**Background**

Plant-science labs and schools run sowing trials on open, uneven ground where drilling and hand planting disturb the soil. They want a small biohybrid soil crawler, inspired by seeds that bury themselves. Laid on the surface, it carries its own seeds until it lodges in a crack, and leaves them there to sprout. It will be sold from a teaching and laboratory catalogue, in small lots.

**Goals**

- Carry two tomato seeds, each about 3.5 × 2.8 × 1.1 mm, and a little fertiliser: 8 mg in all.
- Move unattended on what an ordinary day and night in the field provide, with repeated strokes and a way to jolt free of soil crumbs.
- Creep forwards more easily than backwards.
- Keep liquid water off the seeds for the first half day of rain, then free them within weeks in wet soil.

**Constraints**

- About 300 a year.
- No more than 120 mg loaded, so that it rests on loose crumbs without sinking.
- Supplied dry, standing in a tray cell of 70 × 45 × 20 mm.
- The body must bear the soil's drag of 0.38 N on its nose, dry or damp.
- The seeds must never be warmed above 35 °C during manufacture.
- Nothing may stay in the field that has to be collected: no metal, cells or petroleum plastic.
- A mid-priced product: buyers accept careful handwork, but a lot must stay affordable for a class or a trial plot.

The maker is a small laboratory-supply workshop with printers, a small mill, a lathe, a laser cutter, casting and coating benches and drying cabinets. It buys machined parts, mouldings, electronics, chemicals, seed and plant material from outside suppliers.

The designer's answer:

### What 120 mg allows

At the mass limit the crawler weighs 0.12 g × 9.81 = 1.18 mN. The hardest ordinary stroke puts all of that on one foot, so I size every moving joint for it. The soil's 0.38 N is over 300 times larger. No drive of this size can push against it, so the crawler works on the surface and stops when it wedges. The 0.38 N is a load on the body alone.

### Where the motion comes from

The field offers sun, wind and a daily swing of moisture.

| Option | At the brief's limits | Verdict |
|---|---|---|
| Motor and cell | A small hearing-aid cell weighs about 0.3 g, and leaves metal | Out |
| Strips that bend when damp | One stroke on wetting, one on drying | Too few strokes |
| One twisting wild-oat awn | Several turns a cycle, but only one leg, and nothing to jolt it | Falls short |
| Two sister awns | Several turns each, a three-point stance, and tails that can catch and snap free | Chosen |

A dry oat awn is a twisted column with a bent tail. When wet, the column unwinds and the knee opens. The tail is a crank straight on the column, so there is no gear, bearing, cable, board or hose.

The crawler stands on both tail tips and on eight straight belly hairs, pitched 22° with its rear up.

### Making the tails meet

Sisters twist the same way, one turn in 3.2 mm. With equal bare lengths their tails would keep the same 24° between their clock angles (40° and 64°) and never point at each other. So I leave 4 turns bare on awn A and 5.15 on awn B, and set this with the resin seal, which ends 2.1 mm outside the body on A and 1.0 mm on B.

At 46.9% wet, A has unwound 0.469 × 1,440 = 675° and B 0.469 × 1,854 = 870°. Each tail then points within about 5° of the other's side. They cross, wind up and slip off, and that is the jolt.

Doubling A's turns would add 12.8 mm of column. That stretches the crawler from 60 to about 71 mm between nose and tail tip, which fits the 70 mm tray cell only askew and with hardly any play.

### Torque at each joint

"Needed" is 1.18 mN at the tail tip times its reach. "Given" is the peak, published for the columns and estimated for the knees, to be tested on each harvest.

| Joint | Range | Reach | Needed | Given |
|---|---|---|---|---|
| Twist A | 1,440° | 30.9 mm | 0.036 mN·m | 0.1 mN·m |
| Twist B | 1,854° | 23.5 mm | 0.028 mN·m | 0.1 mN·m |
| Knee A | 56° | 35.8 mm | 0.042 mN·m | 0.1 mN·m |
| Knee B | 56° | 26.1 mm | 0.031 mN·m | 0.1 mN·m |

All four stay below half the peak, which I take as the rating for steady work.

The oval column, 0.62 × 0.46 mm, sees 2T/(πab²) = 2 × 0.1/(π × 0.31 × 0.23²) = 3.9 MPa of shear at the peak. Such columns produce that peak themselves, so their straw should bear it. Caught tails can load column A and knee B beyond their peak, as springs, when the awns dry; that is to be tested.

### Holding a leg in soft dough

The body has to decay within weeks. Wood takes too long, and gelatine melts near the temperature of sunny soil. Dried flour dough decays in time and can be pressed cold, but damp makes it soft, with a yield of perhaps 0.1 MPa.

Each awn end is pressed to a flat foot, 0.9 × 0.32 mm and 1.4 mm long, so that it can neither turn nor pull out of hard dough. In soft dough a sealed foot alone would bear at T/(Lw²/4) = 0.1/(1.4 × 0.96²/4) = 0.31 MPa, and turn.

I therefore join both feet with a yoke of ethyl cellulose, which stays hard in water. It has a sleeve round each foot and a web 0.4 mm thick between them. The feet sit about 2.5 mm apart, so both columns at their peak give 0.2 N·mm/2.5 mm = 0.08 N on about 1.5 mm² of dough, or 0.05 MPa. If the body wedges and a tail stalls on its tip, bending adds to this and comes close to the yield; that is to be tested. The yoke also carries the load of caught tails from root to root and keeps their clock angles.

### A body thin enough to lift

A solid round body in this outline would hold over 150 mm³, which at 1.04 g/cm³ is over 155 mg. The capsule is instead a flattened husk, 3.9 mm wide and 1.95 mm thick over the front seed, with a bed for each seed. The roof over each seed is 0.40 to 0.45 mm thick along its crown. Three prongs end the body at the rear.

The beds open at the belly. The payload goes in after pressing, and patches of the same dough close them. The dough then shrinks toward the seeds and not onto them.

### Film and ratchet

Two dips of ethyl cellulose, 0.02 mm in all, are meant to keep rain off. I expect them to last about a day of wet. A third coat would hold through long damp spells and delay the seeds.

The film also locks 41 oat hairs, 2.2 to 6.2 mm long on the straight ones. The eight that it stands on meet the soil at 26 to 41° and point rearward, so they slide forwards and bite backwards. Each straight hair sits in a drop of resin that spreads its load over the film. The awn columns stay bare, because they have to take up moisture.

### Pieces and processes at 300 a year

| Piece | Material | Process |
|---|---|---|
| Capsule | Dried wheat flour dough with 3% fertiliser powder | Pressed cold in a two-part mould, then dried |
| Two bed patches | Dried dough | Smoothed on while wet |
| Two awns | Oat straw | Gathered, sorted, ends pressed in a keying die |
| Two root seals | Ethyl cellulose resin | Dipped |
| Root yoke | Ethyl cellulose resin | Sleeves dipped, web poured in a tray |
| Hair coat | Ethyl cellulose resin with oat hair | Dipped, flocked, dipped again |
| Two seeds, one 0.7 mm granule | Tomato seed, biochar | Bought |

Three hundred pressings do not need a steel tool, so printed resin halves will do. They part through the centre lines of both awns, where the body is widest, so the capsule and its legs lift out together. The cavity allows for 6% shrinkage, an estimate to check on each flour.

### Order of work

1. Count each awn's turns, press its end, and dip it until just those turns are bare.
2. Lay the pair in the yoke's tray, which sets knees and clock angles, and pour the web.
3. Knead the fertiliser powder into the dough, and press it round the yoke.
4. Open the belly half, load the beds and close them.
5. Lift the capsule out wet and dry it free on gauze, below 35 °C.
6. Sleeve the columns, dip, flock, and comb the hairs rearward. Bed the straight hairs in resin, dip again and remove the sleeves.
7. Run every crawler through one wet and dry cycle. Reject any whose tails miss or stay hooked.

There is no service: the crawler is used once.

### Check against the brief

- **Payload, 8 mg:** 8.1 mg as drawn, which the torque table covers. That is only 0.1 mg over, on an estimated dough density, so it isn't shown until dried pressings are weighed and the share of powder is set to suit. The seeds and the granule alone weigh 6.1 mg. The other 1.9 mg would take 19 more granules of 0.1 mg, and the beds have room for only a few beside the seeds, so I knead it into the dough as fertiliser powder. At 0.2 g to 6 g of flour, the 63 mg of dried dough holds 63 × 0.2/6.2 = 2.0 mg. What that does to the dough's strength and to sprouting is to be tested.
- **Mass, 120 mg:** met as drawn. The pieces add up to about 98 mg with the estimated dough density, powder included. With the rib named below it can come close to the limit, so that is to be checked by weighing.
- **Tray cell, 70 × 45 × 20 mm:** met, at about 58 × 32 × 15 mm standing dry.
- **Daily motion, strokes and jolt:** to be tested. Full wetting should take about 15 minutes. The catch is sensitive to knee angle, so pairs must be matched to about 1.5°. Stiffer awns may stay hooked.
- **Easier forwards than backwards:** to be tested on soil.
- **Half a day of rain, release within weeks:** to be tested. The film stops water but passes vapour, so one damp night can soften the dough.
- **Drag, 0.38 N:** on the nose's end section of π/2 × 0.35 × 0.45 = 0.25 mm² this is 1.5 MPa. Dry, to be tested; damp, missed, since soft dough yields near 0.1 MPa. A body that stayed hard when wet would not free the seeds, so before release the dried dough must get an ethyl cellulose rib, from a cap on the nose along the back to the prongs, to take the drag. Its section and its hold on soft dough have to be worked out, within the 22 mg left under the mass limit. The model doesn't have the rib yet.
- **Seeds below 35 °C:** met by cold pressing, and by keeping the dough, both dips and the wet and dry cycle below 35 °C throughout.
- **Nothing to collect:** no metal, cell or petroleum plastic, so met on those. Whether the film, the root seals, the yoke and the much heavier rib break down in soil is to be tested. If they don't, their resin must change before release.
- **Affordable lots:** not costed. Handwork dominates, so the hours and rejects of a lot have to be worked out and priced before release.

design.py (build123d, millimetres) builds the pieces and their assembly, and ends with product, the parts list, where each made piece names the folder of its shop programs. Its other words: bodies: what moves as one, the first standing still; joins: how the copies of a body hold; joints: a tree, each at 0 in the pose drawn; order: each copy with the way it comes from, and how far; show: about six seconds of the product at work; in_place: wound, tied or threaded where it sits; yearly: how many are made in a year; spec: the ratings, loads, sizes and flows of such a product; drives: what moves each axis; tools: tool points with their payload; balances: it walks, flies, swims or balances.

FILE: design.py
"""A wild-oat seed carrier that crawls on two hygroscopic awns."""
import functools
import math
from typing import NamedTuple

from build123d import *


# The capsule's own frame: nose at the origin, prongs toward -X, back toward +Z; the mould parts at Z = 0.
# A station is a distance behind the nose.

# Dry stance, on the tips of the belly hairs and of both tails
YAW, PITCH, ROLL = -12.8, 22, 15
NOSE_HEIGHT = 1.4

# Capsule: flour dough throughout, pressed cold round both awn roots. It softens in wet soil and decays in weeks.
# Like the oat's two florets it is a husk of oval section round two seed beds, which keeps it near its 60 mg
# Rows: station, centre y, half width, height of the back, depth of the belly
SPINDLE = [(0, 0.05, 0.35, 0.25, 0.2), (0.5, 0.05, 0.5, 0.35, 0.2), (1.2, 0.05, 0.6, 0.4, 0.2), (2.2, 0, 0.8, 0.45, 0.2),
           (4, -0.1, 1.1, 0.55, 0.3), (6, -0.2, 1.35, 0.75, 0.5), (8.2, -0.2, 1.8, 0.95, 0.8), (9.6, -0.2, 1.95, 1.05, 0.9),
           (11, -0.15, 2, 0.95, 0.75), (12.3, -0.15, 2.1, 0.85, 0.45), (13.7, -0.1, 2.3, 0.8, 0.4), (15, 0, 1.9, 0.8, 0.5),
           (16, 0.05, 1.65, 0.9, 0.7), (17.6, 0.1, 1.95, 1.05, 0.9), (19.1, 0.15, 1.65, 0.85, 0.7), (20.5, 0.25, 0.5, 0.2, 0.15)]
FAR_PRONG = [(17.2, 1.1, 0.6, 0.4, 0.1), (18.6, 1.15, 0.85, 0.6, 0.15), (21.5, 1.25, 0.8, 0.45, 0.15), (23.5, 1.5, 0.55, 0.4, 0.15),
             (25.5, 1.8, 0.45, 0.4, 0.15), (26.5, 1.95, 0.5, 0.4, 0.15), (27.1, 2.05, 0.3, 0.3, 0.15)]
NEAR_PRONG = [(17.2, -0.8, 0.6, 0.4, 0.1), (18.6, -0.85, 0.95, 0.6, 0.15), (20, -0.85, 1.05, 0.55, 0.15),
              (21.6, -0.95, 0.9, 0.45, 0.15), (23.7, -1.15, 0.65, 0.4, 0.15), (25.7, -1.45, 0.5, 0.4, 0.15),
              (27.2, -1.7, 0.4, 0.35, 0.15), (27.9, -1.75, 0.25, 0.3, 0.15)]
SHORT_PRONG = [(17.5, -1.1, 0.4, 0.2, 0.1), (19, -1.5, 0.5, 0.25, 0.2), (20.5, -1.6, 0.55, 0.25, 0.2), (22, -1.7, 0.5, 0.25, 0.2),
               (23, -1.6, 0.3, 0.2, 0.1)]
# The ridge of dough round each awn root; its stations run along the awn, from the mouth
SHEATH = [(-3.6, 0, 0.45, 0.4, 0.35), (-2.9, 0, 0.85, 0.65, 0.65), (-1.6, 0, 0.85, 0.7, 0.65), (-0.6, 0, 0.7, 0.7, 0.7),
          (0, 0, 0.6, 0.6, 0.6)]
SECTION_STEP, FINE_STEP = 0.7, 0.3
# The dough is 6 g of flour and 0.2 g of fertiliser powder to 2 mL of water, which puts 2 mg of the powder into each capsule.
# Its water is 28% of its volume: it shrinks until the grains touch, and the rest
# becomes pores. Density and shrinkage are estimates, to be checked on the first pressings of each flour
FLOUR, POWDER, WATER, WET_DENSITY, SHRINKAGE = 6, 0.2, 2, 1.15, 0.06
DRY_DENSITY = WET_DENSITY * (FLOUR + POWDER) / (FLOUR + POWDER + WATER) / (1 - SHRINKAGE) ** 3

# Payload: two tomato seeds, each flat in a bed of its own, and a granule of fertiliser in the nose of the front bed
# The rest of the fertiliser is the powder in the dough
# The beds are domed, so that their cores draw, and take seeds of up to 4 x 3 x 1.1 mm; the dough shrinks toward them, not onto them
SEED_LENGTH, SEED_WIDTH, SEED_THICKNESS = 3.5, 2.8, 1.1
SEEDS = [(9.6, -0.2, 0), (17.6, 0.1, 0)]  # station, y, z
GRANULE_D, GRANULE = 0.7, (7.3, -0.2, 0.04)
FRONT_BED = [(4.6, -0.15, 0.3, 0.1, 0.02), (5.2, -0.15, 0.75, 0.2, 0.05), (6, -0.2, 0.9, 0.3, 0.15), (8.2, -0.2, 1.35, 0.5, 0.47),
             (9.6, -0.2, 1.52, 0.6, 0.57), (11, -0.15, 1.55, 0.5, 0.41), (11.6, -0.15, 1.25, 0.42, 0.26), (12, -0.15, 0.5, 0.2, 0.1)]
REAR_BED = [(14.2, -0.05, 0.5, 0.3, 0.08), (14.5, -0.05, 0.8, 0.4, 0.12), (15, 0, 1, 0.4, 0.17), (16, 0.05, 1.2, 0.5, 0.37),
            (17.6, 0.1, 1.52, 0.6, 0.57), (19.1, 0.15, 1.2, 0.4, 0.37), (19.8, 0.2, 0.4, 0.1, 0.08)]
BEDS = (FRONT_BED, REAR_BED)
# While the capsule is still wet, a patch of the same dough is smoothed over each bed, onto its rim and a scarf at each end
PATCH_LAP, PATCH_END_LAP, PATCH_DEPTH, PATCH_SCARF = 0.55, 0.15, 1.2, 20


class Awn(NamedTuple):
    mouth: tuple   # where it leaves the dough, on the parting plane
    splay: float   # of its column from the capsule's axis, toward +Y
    clock: float   # of its tail about the column, from the belly
    column: float  # from the mouth to the knee's corner
    turns: float   # of right-handed twist that the seal leaves bare, all of which it unwinds when wet
    bend: float    # at the knee
    tail: list     # its centre line from the knee's corner: out from the column, along the column
    grams: tuple   # of root, column and tail, at 1.05 g/cm3


# The sisters have the same twist a millimetre. B has more of it bare and turns faster, so that the tails come round from opposite
# sides. They pass once, and meet just short of half wet, where each points at the other and the tip of B reaches well across A.
AWN_A = Awn((-15.2, 2.05), 22.5, 40, 16.6, 4, 59,
            [(4.6, 2.8), (11.6, 6.7), (19.2, 10.7), (25.6, 14.9), (30.9, 18.4)], (0.0012, 0.0035, 0.0053))
AWN_B = Awn((-15.4, -1.9), -13.4, 64, 18.9, 5.15, 45,
            [(3.5, 3.4), (6.5, 5.9), (12.3, 8.9), (17.7, 10.4), (23.5, 11.6)], (0.001, 0.0043, 0.004))
AWNS = {"A": AWN_A, "B": AWN_B}
TWIST_PITCH = 3.2
# The soaked end of each awn is pressed in a keying die to a round neck and a flat foot, of the strand's own area.
# The foot can neither turn in the dough nor pull out
ROOT_D, ROOT_BURIED, ROOT_NECK, FOOT_LENGTH = 0.54, 3, 0.6, 1.4
FOOT_WIDE, FOOT_THIN = 0.9, 0.32
SEAL = 0.03  # of ethyl cellulose, closed over the root and its cut end, so that the awn's water stays out of the dough
# A yoke of the same resin, which stays hard in water, holds the roots when the dough is damp: a sleeve round each sealed end, and
# a web from foot to foot. The load of the caught tails goes through it from root to root, and not through the dough
YOKE_WALL, YOKE_BURIED = 0.07, 0.9  # of each sleeve, and how far inside the mouth it ends
WEB_THICKNESS, WEB_BELOW, WEB_DRAFT = 0.4, 0.05, 10  # it lies toward the back, and reaches so far below the parting plane
YOKE_MIDDLE = Vector(-13.3, 0, 0)  # the drying dough shrinks toward it
COLUMN_WIDE, COLUMN_THIN = 0.62, 0.46
KNEE_D, KNEE_NODE_D, KNEE_RADIUS, KNEE_BLEND = 0.56, 0.64, 2, 0.6
KNEE_OPENS = 56  # degrees from dry to wet
TIP_D = 0.24
AWN_TORQUE = 1e-4  # N m, at its peak
WETTING = 900  # seconds from dry to wet in damp air, an estimate
DRAG = 0.38  # N, of the soil on the capsule
GRAMS = 0.098

# Film: two dips in 10% ethyl cellulose, closed over the whole capsule and its beds. It ends in a collar on the seal of each root,
# which does not turn; the columns beyond stay bare, to breathe
FILM, COLLAR_FOOT_D, COLLAR_D, COLLAR_LENGTH = 0.02, 1.2, 0.65, 0.4
BEADS = [(0.4, 20, 0.5), (3.5, 10, 0.45), (8.9, 10, 0.6)]  # drops of it at the hairs' feet: station, angle, diameter

# Hairs. Rows: station, angle round the axis from +Y toward +Z, lean from the axis toward the rear
HAIR_FOOT_D, HAIR_TIP_D = 0.1, 0.04
LONG_HAIR, MIDDLE_HAIR, SHORT_HAIR = 6.2, 3.8, 2.2
TUFT_RADIUS, TUFT_CURL = 4.5, 60
SPUR, SPUR_FILLET = (0.5, 197, 62), (0.55, 2.2)  # resin mats the feet of the tuft into a spur
# Each hair is bedded in a fillet of the same resin, which takes its bending and spreads it over the film: diameter, length
LONG_FILLET, SHORT_FILLET, FILLET_TIP_D = (0.5, 0.4), (0.38, 0.3), 0.14
LONG_HAIRS = [(3.4, 10, 42), (6.2, 200, 52), (9.4, 205, 49)]
MIDDLE_HAIRS = [(3.7, -10, 42), (8.8, 10, 50), (9.6, -5, 45), (10.6, 8, 45), (10.9, -10, 42), (0.7, 195, 62)]
SHORT_HAIRS = [(0.4, 10, 68), (0.8, -10, 70), (1.8, 5, 85), (2.3, 10, 74), (2.6, -10, 68), (8.5, -5, 60), (9.2, 5, 62),
               (2, 205, 35), (2.8, 195, 42)]
TUFT_HAIRS = [(0.3, 195, 72), (0.5, 185, 68), (0.6, 210, 62), (0.9, 195, 55)]
# The ratchet: straight belly hairs, on whose tips it stands. They meet the soil at 26 to 41 degrees, pointing rearward
SHORT_HAIRS += [(0.5, 230, 66), (0.5, 255, 61), (0.5, 280, 69)]
MIDDLE_HAIRS += [(1.5, 230, 53), (1.5, 255, 49), (1.5, 280, 55), (3, 255, 58), (3, 280, 66)]
# Those further back bite when the rear sinks, and those round the nose once it has rolled
MIDDLE_HAIRS += [(station, angle, 45) for station in (4.5, 6.5, 8.5) for angle in (255, 300)]
SHORT_HAIRS += [(0.6, angle, 55) for angle in (45, 80, 115, 150, 315)]


def sin(degrees):
    return math.sin(math.radians(degrees))


def cos(degrees):
    return math.cos(math.radians(degrees))


def channel(awn):
    """An awn's line on the parting plane: origin at its mouth, -X along its column."""
    return Pos(awn.mouth) * Rot(0, 0, -awn.splay)


def root_seat(awn):
    """A root's frame in the capsule: origin at its mouth, Z along its column, X on the parting plane."""
    return channel(awn) * Rot(0, -90, 0) * Rot(0, 0, -90)


def seat(awn):
    """An awn's frame in the capsule: origin at its mouth, Z along its column, X toward its tail."""
    return root_seat(awn) * Rot(0, 0, awn.clock - 90)


def knee_section(awn, angle, corner=0):
    """The plane across the knee, so many degrees into its bend; the knee's corner lies on Z."""
    start = KNEE_RADIUS * math.tan(math.radians(awn.bend / 2))
    centre = (KNEE_RADIUS * (1 - cos(angle)), 0, corner - start + KNEE_RADIUS * sin(angle))
    return Plane(centre, x_dir=(cos(angle), 0, -sin(angle)), z_dir=(sin(angle), 0, cos(angle)))


def neck(awn):
    """How far the seal runs out from the mouth: up to where the awn's turns are left."""
    return knee_section(awn, 0, awn.column).origin.Z - KNEE_BLEND - awn.turns * TWIST_PITCH


def row_at(rows, station):
    """The row at a station, on curves that pass through the given ones and never overshoot them."""
    rates = [[(v - u) / (b[0] - a[0]) for u, v in zip(a, b)] for a, b in zip(rows, rows[1:])]
    inner = [[2 * p * q / (p + q) if p * q > 0 else 0 for p, q in zip(a, b)] for a, b in zip(rates, rates[1:])]
    slopes = [rates[0], *inner, rates[-1]]
    k = sum(row[0] < station for row in rows[1:-1])
    step = rows[k + 1][0] - rows[k][0]
    t = (station - rows[k][0]) / step
    return [(1 - t) ** 2 * ((1 + 2 * t) * a + t * step * p) + t * t * ((3 - 2 * t) * b + (t - 1) * step * q)
            for a, b, p, q in zip(rows[k], rows[k + 1], slopes[k], slopes[k + 1])]


def lobe(rows, grow=0, step=SECTION_STEP, domed=False):
    """A smooth body through sections of two half ovals, widest on the parting plane, and larger all round by grow."""
    first, length = rows[0][0], rows[-1][0] - rows[0][0]
    count = round(length / step)
    with BuildPart() as body:
        for n in range(count + 1):
            share = (1 - cos(180 * n / count)) / 2 if domed else n / count
            station, y, half_width, back, belly = row_at(rows, first + length * share)
            with BuildSketch(Plane.YZ.offset(-station - grow * (2 * share - 1))):
                with BuildLine():
                    for start, height in ((0, back), (180, belly)):
                        EllipticalCenterArc((y, 0), half_width + grow, height + grow, start_angle=start, arc_size=180)
                make_face()
        loft()
    return body.part


@functools.cache
def husk(grow=0):
    """A spindle with three husk tips."""
    with BuildPart() as body:
        for rows in (SPINDLE, FAR_PRONG, NEAR_PRONG, SHORT_PRONG):
            add(lobe(rows, grow))
    return body.part


def sheaths(grow=0):
    return [channel(awn) * lobe(SHEATH, grow, FINE_STEP) for awn in AWNS.values()]


@functools.cache
def skin(grow=0):
    """The capsule's outside."""
    with BuildPart() as outside:
        add(husk(grow))
        add(sheaths(grow))
    return outside.part


def make_seed():
    with BuildPart() as seed:
        Sphere(1 / 2)
        scale(by=(SEED_LENGTH, SEED_WIDTH, SEED_THICKNESS))
    return seed.part


def make_granule():
    with BuildPart() as granule:
        Sphere(GRANULE_D / 2)
    return granule.part


def make_root(awn, grow=0):
    """The sealed end of the strand: a round neck, on which mould and film close, and a foot that lies flat on the parting plane."""
    with BuildPart() as root:
        with BuildSketch(Plane.XY.offset(-ROOT_NECK)) as shank:
            Circle(ROOT_D / 2 + grow)
        with BuildSketch(Plane.XY.offset(FOOT_LENGTH - ROOT_BURIED)) as foot:
            Ellipse(FOOT_WIDE / 2 + grow, FOOT_THIN / 2 + grow)
        loft()
        extrude(shank.sketch, amount=ROOT_NECK + neck(awn))
        extrude(foot.sketch, amount=-FOOT_LENGTH - grow)
    return root.part


def make_root_seal(awn):
    with BuildPart() as seal:
        add(make_root(awn, SEAL))
        add(make_root(awn), mode=Mode.SUBTRACT)
    return seal.part


SEED_PLACES = [Pos(-station, y, z) for station, y, z in SEEDS]
GRANULE_PLACE = Pos(-GRANULE[0], *GRANULE[1:])


def sealed_roots():
    return [root_seat(awn) * make_root(awn, SEAL) for awn in AWNS.values()]


def sleeve(awn):
    """The resin that further dips build up round a sealed end."""
    with BuildPart() as resin:
        add(make_root(awn, SEAL + YOKE_WALL))
        split(bisect_by=Plane.XY.offset(-YOKE_BURIED), keep=Keep.BOTTOM)
        fillet(resin.faces().sort_by(Axis.Z)[0].edges(), YOKE_WALL)
    return resin.part


@functools.cache
def yoke_body():
    """The yoke's outside: both sleeves, and the web between the centre lines of the feet."""
    far, near = ([(channel(awn) * Pos(inside, 0)).position for inside in (ROOT_BURIED, ROOT_BURIED - FOOT_LENGTH)]
                 for awn in AWNS.values())
    with BuildPart() as body:
        with BuildSketch(Plane.XY.offset(-WEB_BELOW)):
            Polygon(*far, *reversed(near), align=None)
        extrude(amount=WEB_THICKNESS, taper=WEB_DRAFT)
        add([root_seat(awn) * sleeve(awn) for awn in AWNS.values()])
    return body.part


def make_root_yoke():
    with BuildPart() as yoke:
        add(yoke_body())
        add(sealed_roots(), mode=Mode.SUBTRACT)
    return yoke.part


def bed(rows):
    return lobe(rows, step=FINE_STEP, domed=True)


def patch_room(rows):
    """All that lies under a bed and its rim, widening toward the belly."""
    laps = [-PATCH_END_LAP, *[0] * (len(rows) - 2), PATCH_END_LAP]
    left, right = ([(-station - lap, y + side * (half_width + PATCH_LAP)) for (station, y, half_width, *_), lap in zip(rows, laps)]
                   for side in (1, -1))
    with BuildPart() as room:
        with BuildSketch():
            Polygon(*left, *reversed(right), align=None)
        extrude(amount=-PATCH_DEPTH, taper=-PATCH_SCARF)
    return room.part


@functools.cache
def pressing():
    """The dough as the mould leaves it, with both beds open."""
    with BuildPart() as dough:
        add(husk())
        add([patch_room(rows) for rows in BEDS], mode=Mode.SUBTRACT)
        add(sheaths())
        add([bed(rows) for rows in BEDS], mode=Mode.SUBTRACT)
    return dough.part


def make_capsule():
    """The pressing round its yoke, whose middle is this piece's origin."""
    with BuildPart() as capsule:
        with Locations(-YOKE_MIDDLE):
            add(pressing())
            add([yoke_body(), *sealed_roots()], mode=Mode.SUBTRACT)
    return capsule.part


def make_dough(rows):
    """The patch that closes a bed, and dries as one with the capsule."""
    with BuildPart() as dough:
        add(husk())
        add(patch_room(rows), mode=Mode.INTERSECT)
        add([*sheaths(), bed(rows)], mode=Mode.SUBTRACT)
    return dough.part


def make_column(awn):
    """The motor: an oval strand, twisted from the seal to the knee."""
    knee = [knee_section(awn, awn.bend * share, awn.column) for share in (0, 0.25, 0.5)]
    twisted = awn.turns * TWIST_PITCH
    with BuildPart() as column:
        with BuildSketch(Plane.XY.offset(neck(awn)), mode=Mode.PRIVATE) as strand:
            Ellipse(COLUMN_WIDE / 2, COLUMN_THIN / 2, rotation=-360 * awn.turns)
        add(Solid.extrude_linear_with_rotation(strand.sketch.face(), (0, 0, neck(awn)), (0, 0, twisted), 360 * awn.turns))
        with BuildSketch(Plane.XY.offset(neck(awn) + twisted)):
            Ellipse(COLUMN_WIDE / 2, COLUMN_THIN / 2)
        for plane in knee:
            with BuildSketch(plane):
                Circle(KNEE_D / 2)
        loft()
        with Locations(knee[-1]):
            Sphere(KNEE_NODE_D / 2)
    return column.part


def make_tail(awn):
    """The crank: a tapering bristle from the middle of the knee."""
    start, end = knee_section(awn, awn.bend / 2), knee_section(awn, awn.bend)
    with BuildPart() as tail:
        with BuildLine():
            knee = TangentArc(start.origin, end.origin, tangent=start.z_dir)
            points = [Vector(out, 0, along) for out, along in awn.tail]
            line = Spline(end.origin, *points, tangents=(end.z_dir, points[-1] - points[-2]))
        path = Wire([knee, line])
        for share in (0, 0.015, 0.03, 0.06, *(k / 10 for k in range(1, 11))):
            with BuildSketch(Plane(path @ share, x_dir=(0, 1, 0), z_dir=path % share)):
                Circle((KNEE_D + (TIP_D - KNEE_D) * share ** 1.2) / 2)
        loft()
        with Locations(start):
            Sphere(KNEE_NODE_D / 2, mode=Mode.SUBTRACT)
    return tail.part


def straight_hair(length):
    """A hair in its fillet."""
    foot_d, bedded = SHORT_FILLET if length == SHORT_HAIR else LONG_FILLET
    with BuildPart() as hair:
        Cone(HAIR_FOOT_D / 2, HAIR_TIP_D / 2, length, align=(Align.CENTER, Align.CENTER, Align.MIN))
        add(hair_fillet(foot_d, bedded))
    return hair.part


def hair_fillet(foot_d, bedded):
    """A drop round a hair's foot, drawn out along the hair."""
    with BuildPart() as resin:
        with BuildSketch(Plane.XZ):
            with BuildLine():
                CenterArc((0, 0), foot_d / 2, -90, 90)
                Polyline((foot_d / 2, 0), (FILLET_TIP_D / 2, bedded), (0, bedded), (0, -foot_d / 2))
            make_face()
        revolve(axis=Axis.Z)
    return resin.part


def tuft_hair():
    """A nose hair, which curls back toward the body."""
    with BuildPart() as hair:
        for share in (0, 0.25, 0.5, 0.75, 1):
            angle = TUFT_CURL * share
            centre = (TUFT_RADIUS * (1 - cos(angle)), 0, TUFT_RADIUS * sin(angle))
            with BuildSketch(Plane(centre, x_dir=(0, 1, 0), z_dir=(sin(angle), 0, cos(angle)))):
                Circle((HAIR_FOOT_D + (HAIR_TIP_D - HAIR_FOOT_D) * share) / 2)
        loft()
    return hair.part


def hair_place(station, angle, lean=90):
    """A hair's foot on the spindle, with Z along the hair."""
    _, y, half_width, back, belly = row_at(SPINDLE, station)
    foot = (-station, y + half_width * cos(angle), (back if sin(angle) > 0 else belly) * sin(angle))
    rear, out = Vector(-1, 0, 0), Vector(0, cos(angle), sin(angle))
    return Plane(foot, x_dir=rear * sin(lean) - out * cos(lean), z_dir=rear * cos(lean) + out * sin(lean)).location


def make_hair_coat():
    """The film and the hairs that it locks, as one piece"""
    with BuildPart() as coat:
        add(skin(FILM))
        with Locations(*[root_seat(awn) for awn in AWNS.values()]):
            Cone(COLLAR_FOOT_D / 2, COLLAR_D / 2, COLLAR_LENGTH, align=(Align.CENTER, Align.CENTER, Align.MIN))
        for station, angle, diameter in BEADS:
            with Locations(hair_place(station, angle)):
                Sphere(diameter / 2)
        with Locations(hair_place(*SPUR)):
            add(hair_fillet(*SPUR_FILLET))
        for hair, rows in ((straight_hair(LONG_HAIR), LONG_HAIRS), (straight_hair(MIDDLE_HAIR), MIDDLE_HAIRS),
                           (straight_hair(SHORT_HAIR), SHORT_HAIRS), (tuft_hair(), TUFT_HAIRS)):
            with Locations(*[hair_place(*row) for row in rows]):
                add(hair)
        add([skin(), *sealed_roots()], mode=Mode.SUBTRACT)
    return coat.part


STANCE = Pos(0, 0, NOSE_HEIGHT) * Rot(0, 0, YAW) * Rot(0, PITCH, 0) * Rot(ROLL, 0, 0)
MOUTH = {side: STANCE * seat(awn) for side, awn in AWNS.items()}
SEAL_END = {side: MOUTH[side] * Pos(0, 0, neck(awn)) for side, awn in AWNS.items()}
CORNER = {side: MOUTH[side] * Pos(0, 0, awn.column) for side, awn in AWNS.items()}
KNEE = {side: CORNER[side] * knee_section(awn, awn.bend / 2).location for side, awn in AWNS.items()}
TIP = {side: CORNER[side] * Pos(awn.tail[-1][0], 0, awn.tail[-1][1]) for side, awn in AWNS.items()}

if __name__ == "__main__":
    seed = make_seed()
    assembly = Compound(children=[
        STANCE * Pos(YOKE_MIDDLE) * make_capsule(),  # Capsule-1
        STANCE * make_dough(FRONT_BED),  # Dough-1
        STANCE * make_dough(REAR_BED),  # Rear dough-1
        *[STANCE * place * seed for place in SEED_PLACES],  # Seed
        STANCE * GRANULE_PLACE * make_granule(),  # Fertiliser-1
        STANCE * root_seat(AWN_A) * make_root(AWN_A),  # Awn root A-1
        STANCE * root_seat(AWN_A) * make_root_seal(AWN_A),  # Root seal A-1
        MOUTH["A"] * make_column(AWN_A),  # Awn column A-1
        CORNER["A"] * make_tail(AWN_A),  # Awn tail A-1
        STANCE * root_seat(AWN_B) * make_root(AWN_B),  # Awn root B-1
        STANCE * root_seat(AWN_B) * make_root_seal(AWN_B),  # Root seal B-1
        MOUTH["B"] * make_column(AWN_B),  # Awn column B-1
        CORNER["B"] * make_tail(AWN_B),  # Awn tail B-1
        STANCE * make_root_yoke(),  # Root yoke-1
        STANCE * make_hair_coat(),  # Hair coat-1
    ])

BACK = Plane(STANCE).z_dir
AWN_PARTS = {"root": "#d2b880", "column": "#c6a462", "tail": "#c4b490"}

# One wetness moves all four axes, each by the same share of its range. Only the other tail or the soil holds one back.
RANGES = {**{f"twist {side}": 360 * awn.turns for side, awn in AWNS.items()}, **{f"knee {side}": KNEE_OPENS for side in AWNS}}
# A damp night and the next morning. Rows: share of the ranges, degrees by which each joint of HELD is held off that share, seconds
# While the tails are caught, both awns bow along their length
HELD = ("twist A", "twist B", "knee B")
FREE = (0, 0, 0)
WET_AND_DRY = [
    (0.469, (-1, -1.2, 0), 1.3),  # both tails push on the soil and swing over, until B lies across A
    (0.5, (-48, -55.9, 0), 0.5),  # they hold each other while the columns wind up, and the opening knees draw B back to its tip
    (0.504, (-54, -62.4, 0), 0.1),  # the tip slips off
    (0.504, FREE, 0.1),  # they snap free, which makes it hop
    (1, FREE, 1.2),  # further strokes, until the columns are unwound and the knees open
    (0.469, (0, 0.3, 0), 1.2),  # drying: the strokes run back, until B lies across A from the other side
    (0.435, (57, 53.9, 3.5), 0.3),  # column A stalls, and B pushes it back
    (0.4, (114, 109.6, 7), 0.3),  # knee B gives, until only the tip bears
    (0.4, (114, 108.8, 8), 0.1),  # it slips off again
    (0.4, FREE, 0.1),  # with a stronger hop
    (0, FREE, 1.2),  # the long strokes, back to dry
]

DOUGH = {"bought": f"wheat flour dough, {FLOUR} g flour and {POWDER} g fertiliser powder to {WATER} mL water", "material": "dried dough", "finish": "#e0d6be paint"}

product = {
    "name": "Biohybrid wild-oat seed carrier",
    "yearly": 300,  # laboratory lots, an estimate
    "pieces": {
        "Capsule": {"folder": "capsule", "material": "dried wheat flour dough with fertiliser", "finish": "#e4dcc8 plastic"},
        "Dough": {**DOUGH, "grams": 0.009},
        "Rear dough": {**DOUGH, "grams": 0.0068},
        "Seed": {"bought": "tomato seed, 3.5 x 2.8 x 1.1 mm", "material": "seed", "finish": "#c09a5a paint", "grams": 0.003},
        "Fertiliser": {"bought": "biochar granule 0.7 mm", "material": "biochar", "finish": "black paint", "grams": 0.0001},
        # The awns are the sisters of one fruit. Each is one unbroken fibre, drawn as root, column and tail
        **{f"Awn {part} {side}": {"bought": f"Avena sterilis awn {side}, natural hygroscopic actuator", "material": "oat straw",
                                  "finish": f"{colour} paint", "grams": grams}
           for side, awn in AWNS.items() for (part, colour), grams in zip(AWN_PARTS.items(), awn.grams)},
        **{f"Root seal {side}": {"bought": "ethyl cellulose resin, 10% in ethanol", "material": "ethyl cellulose resin",
                                 "finish": f"{AWN_PARTS['root']} paint", "grams": 0.0003} for side in AWNS},
        "Root yoke": {"bought": "ethyl cellulose resin, 30% in ethanol", "material": "ethyl cellulose resin",
                      "finish": f"{AWN_PARTS['root']} paint", "grams": 0.0018},
        "Hair coat": {"bought": "Avena sterilis hairs, flocked in ethyl cellulose resin", "material": "ethyl cellulose resin with oat hair",
                      "finish": "#e4dcc8 paint", "grams": 0.0068},
    },
    "bodies": {"capsule": ["Capsule-1"],
               **{f"{part} {side}": [f"Awn {part} {side}-1"] for side in AWNS for part in ("column", "tail")}},
    "joins": [
        *[["Capsule-1", copy, "overmould"] for copy in ("Root seal A-1", "Root seal B-1", "Root yoke-1")],
        # No glue is added: wet dough and the resin stick by themselves as they dry
        *[[f"Root seal {side}-1", f"Awn root {side}-1", "glue"] for side in AWNS],
        *[["Root yoke-1", f"Root seal {side}-1", "glue"] for side in AWNS],
        *[["Dough-1", copy, "glue"] for copy in ("Capsule-1", "Seed-1")],
        *[["Rear dough-1", copy, "glue"] for copy in ("Capsule-1", "Seed-2")],
        ["Hair coat-1", "Capsule-1", "glue"],
    ],
    # Each joint is 0 when dry and grows as the awn takes up water; it ends at full wetness, on no stop.
    # There are no hinges: a column twists along its whole length, and a tail bends along its own
    "joints": [
        *[{"name": f"twist {side}", "type": "hinge", "on": "capsule", "moves": f"column {side}",
           "at": SEAL_END[side].position, "axis": -Plane(MOUTH[side]).z_dir, "range": [0, RANGES[f"twist {side}"]]} for side in AWNS],
        *[{"name": f"knee {side}", "type": "hinge", "on": f"column {side}", "moves": f"tail {side}",
           "at": KNEE[side].position, "axis": -Plane(KNEE[side]).y_dir, "range": [0, KNEE_OPENS]} for side in AWNS],
    ],
    # The awns' own tissue is motor, spring and sensor, direct at 1:1, with no rail, cable, board, brake or encoder.
    # No controller moves these axes and no gear couples them: the humidity moves all four together
    "drives": [{"joint": f"{joint} {side}", "by": [f"Awn {part} {side}-1" for part in parts],
                "rated": AWN_TORQUE / 2, "peak": AWN_TORQUE, "speed": RANGES[f"{joint} {side}"] / WETTING}
               for joint, parts in (("twist", ("root", "column")), ("knee", ("column", "tail"))) for side in AWNS],
    "tools": [
        # The tail tips are feet, not hands; one of them may have to lift the whole robot
        *[{"on": f"Awn tail {side}-1", "at": TIP[side].position, "payload_kg": GRAMS / 1000} for side in AWNS],
        {"on": "Capsule-1", "at": (STANCE * SEED_PLACES[0]).position, "payload_kg": 8e-6},  # an estimate
    ],
    "balances": True,  # it stands unaided and keeps no balance, but crawls, rolls over and hops
    "order": [
        # The awns' turns are counted, and their ends are pressed in the keying die. Each is then dipped in resin until just its turns
        # are left bare, and laid into the yoke's tray, whose nests set the knees and whose ramps set the tails' clock angles.
        *[{"put": [f"Awn {part} {side}-1" for part in AWN_PARTS], "from": -BACK, "travel": 20} for side in AWNS],
        *[{"put": [f"Root seal {side}-1"], "in_place": "poured"} for side in AWNS],
        {"put": ["Root yoke-1"], "in_place": "poured"},  # once it is dry, the pair goes into the mould's back half as one
        {"put": ["Capsule-1"], "from": -BACK, "travel": 5},  # pressed round the yoke and the roots
        # The belly half comes off and the beds are loaded and closed. Still wet, the capsule is lifted out, and dries free on gauze.
        *[{"put": [copy], "from": -BACK, "travel": 5} for copy in ("Seed-1", "Seed-2", "Fertiliser-1", "Dough-1", "Rear dough-1")],
        # Last, the capsule is dipped and flocked while tacky. The hairs are blown rearward, those it stands on are raked on the
        # combing plate, and each is bedded in its fillet before the second dip. A slit rubber sleeve masks each bare column.
        {"put": ["Hair coat-1"], "in_place": "poured"},
    ],
    "show": [{"move": {joint: share * full + dict(zip(HELD, held)).get(joint, 0) for joint, full in RANGES.items()},
              "seconds": seconds, "steady": True} for share, held, seconds in WET_AND_DRY],
    "spec": {"grams": GRAMS,
             "loads": [{"on": "Capsule-1", "newtons": DRAG, "way": -Plane(STANCE).x_dir, "at": STANCE.position}]},
}
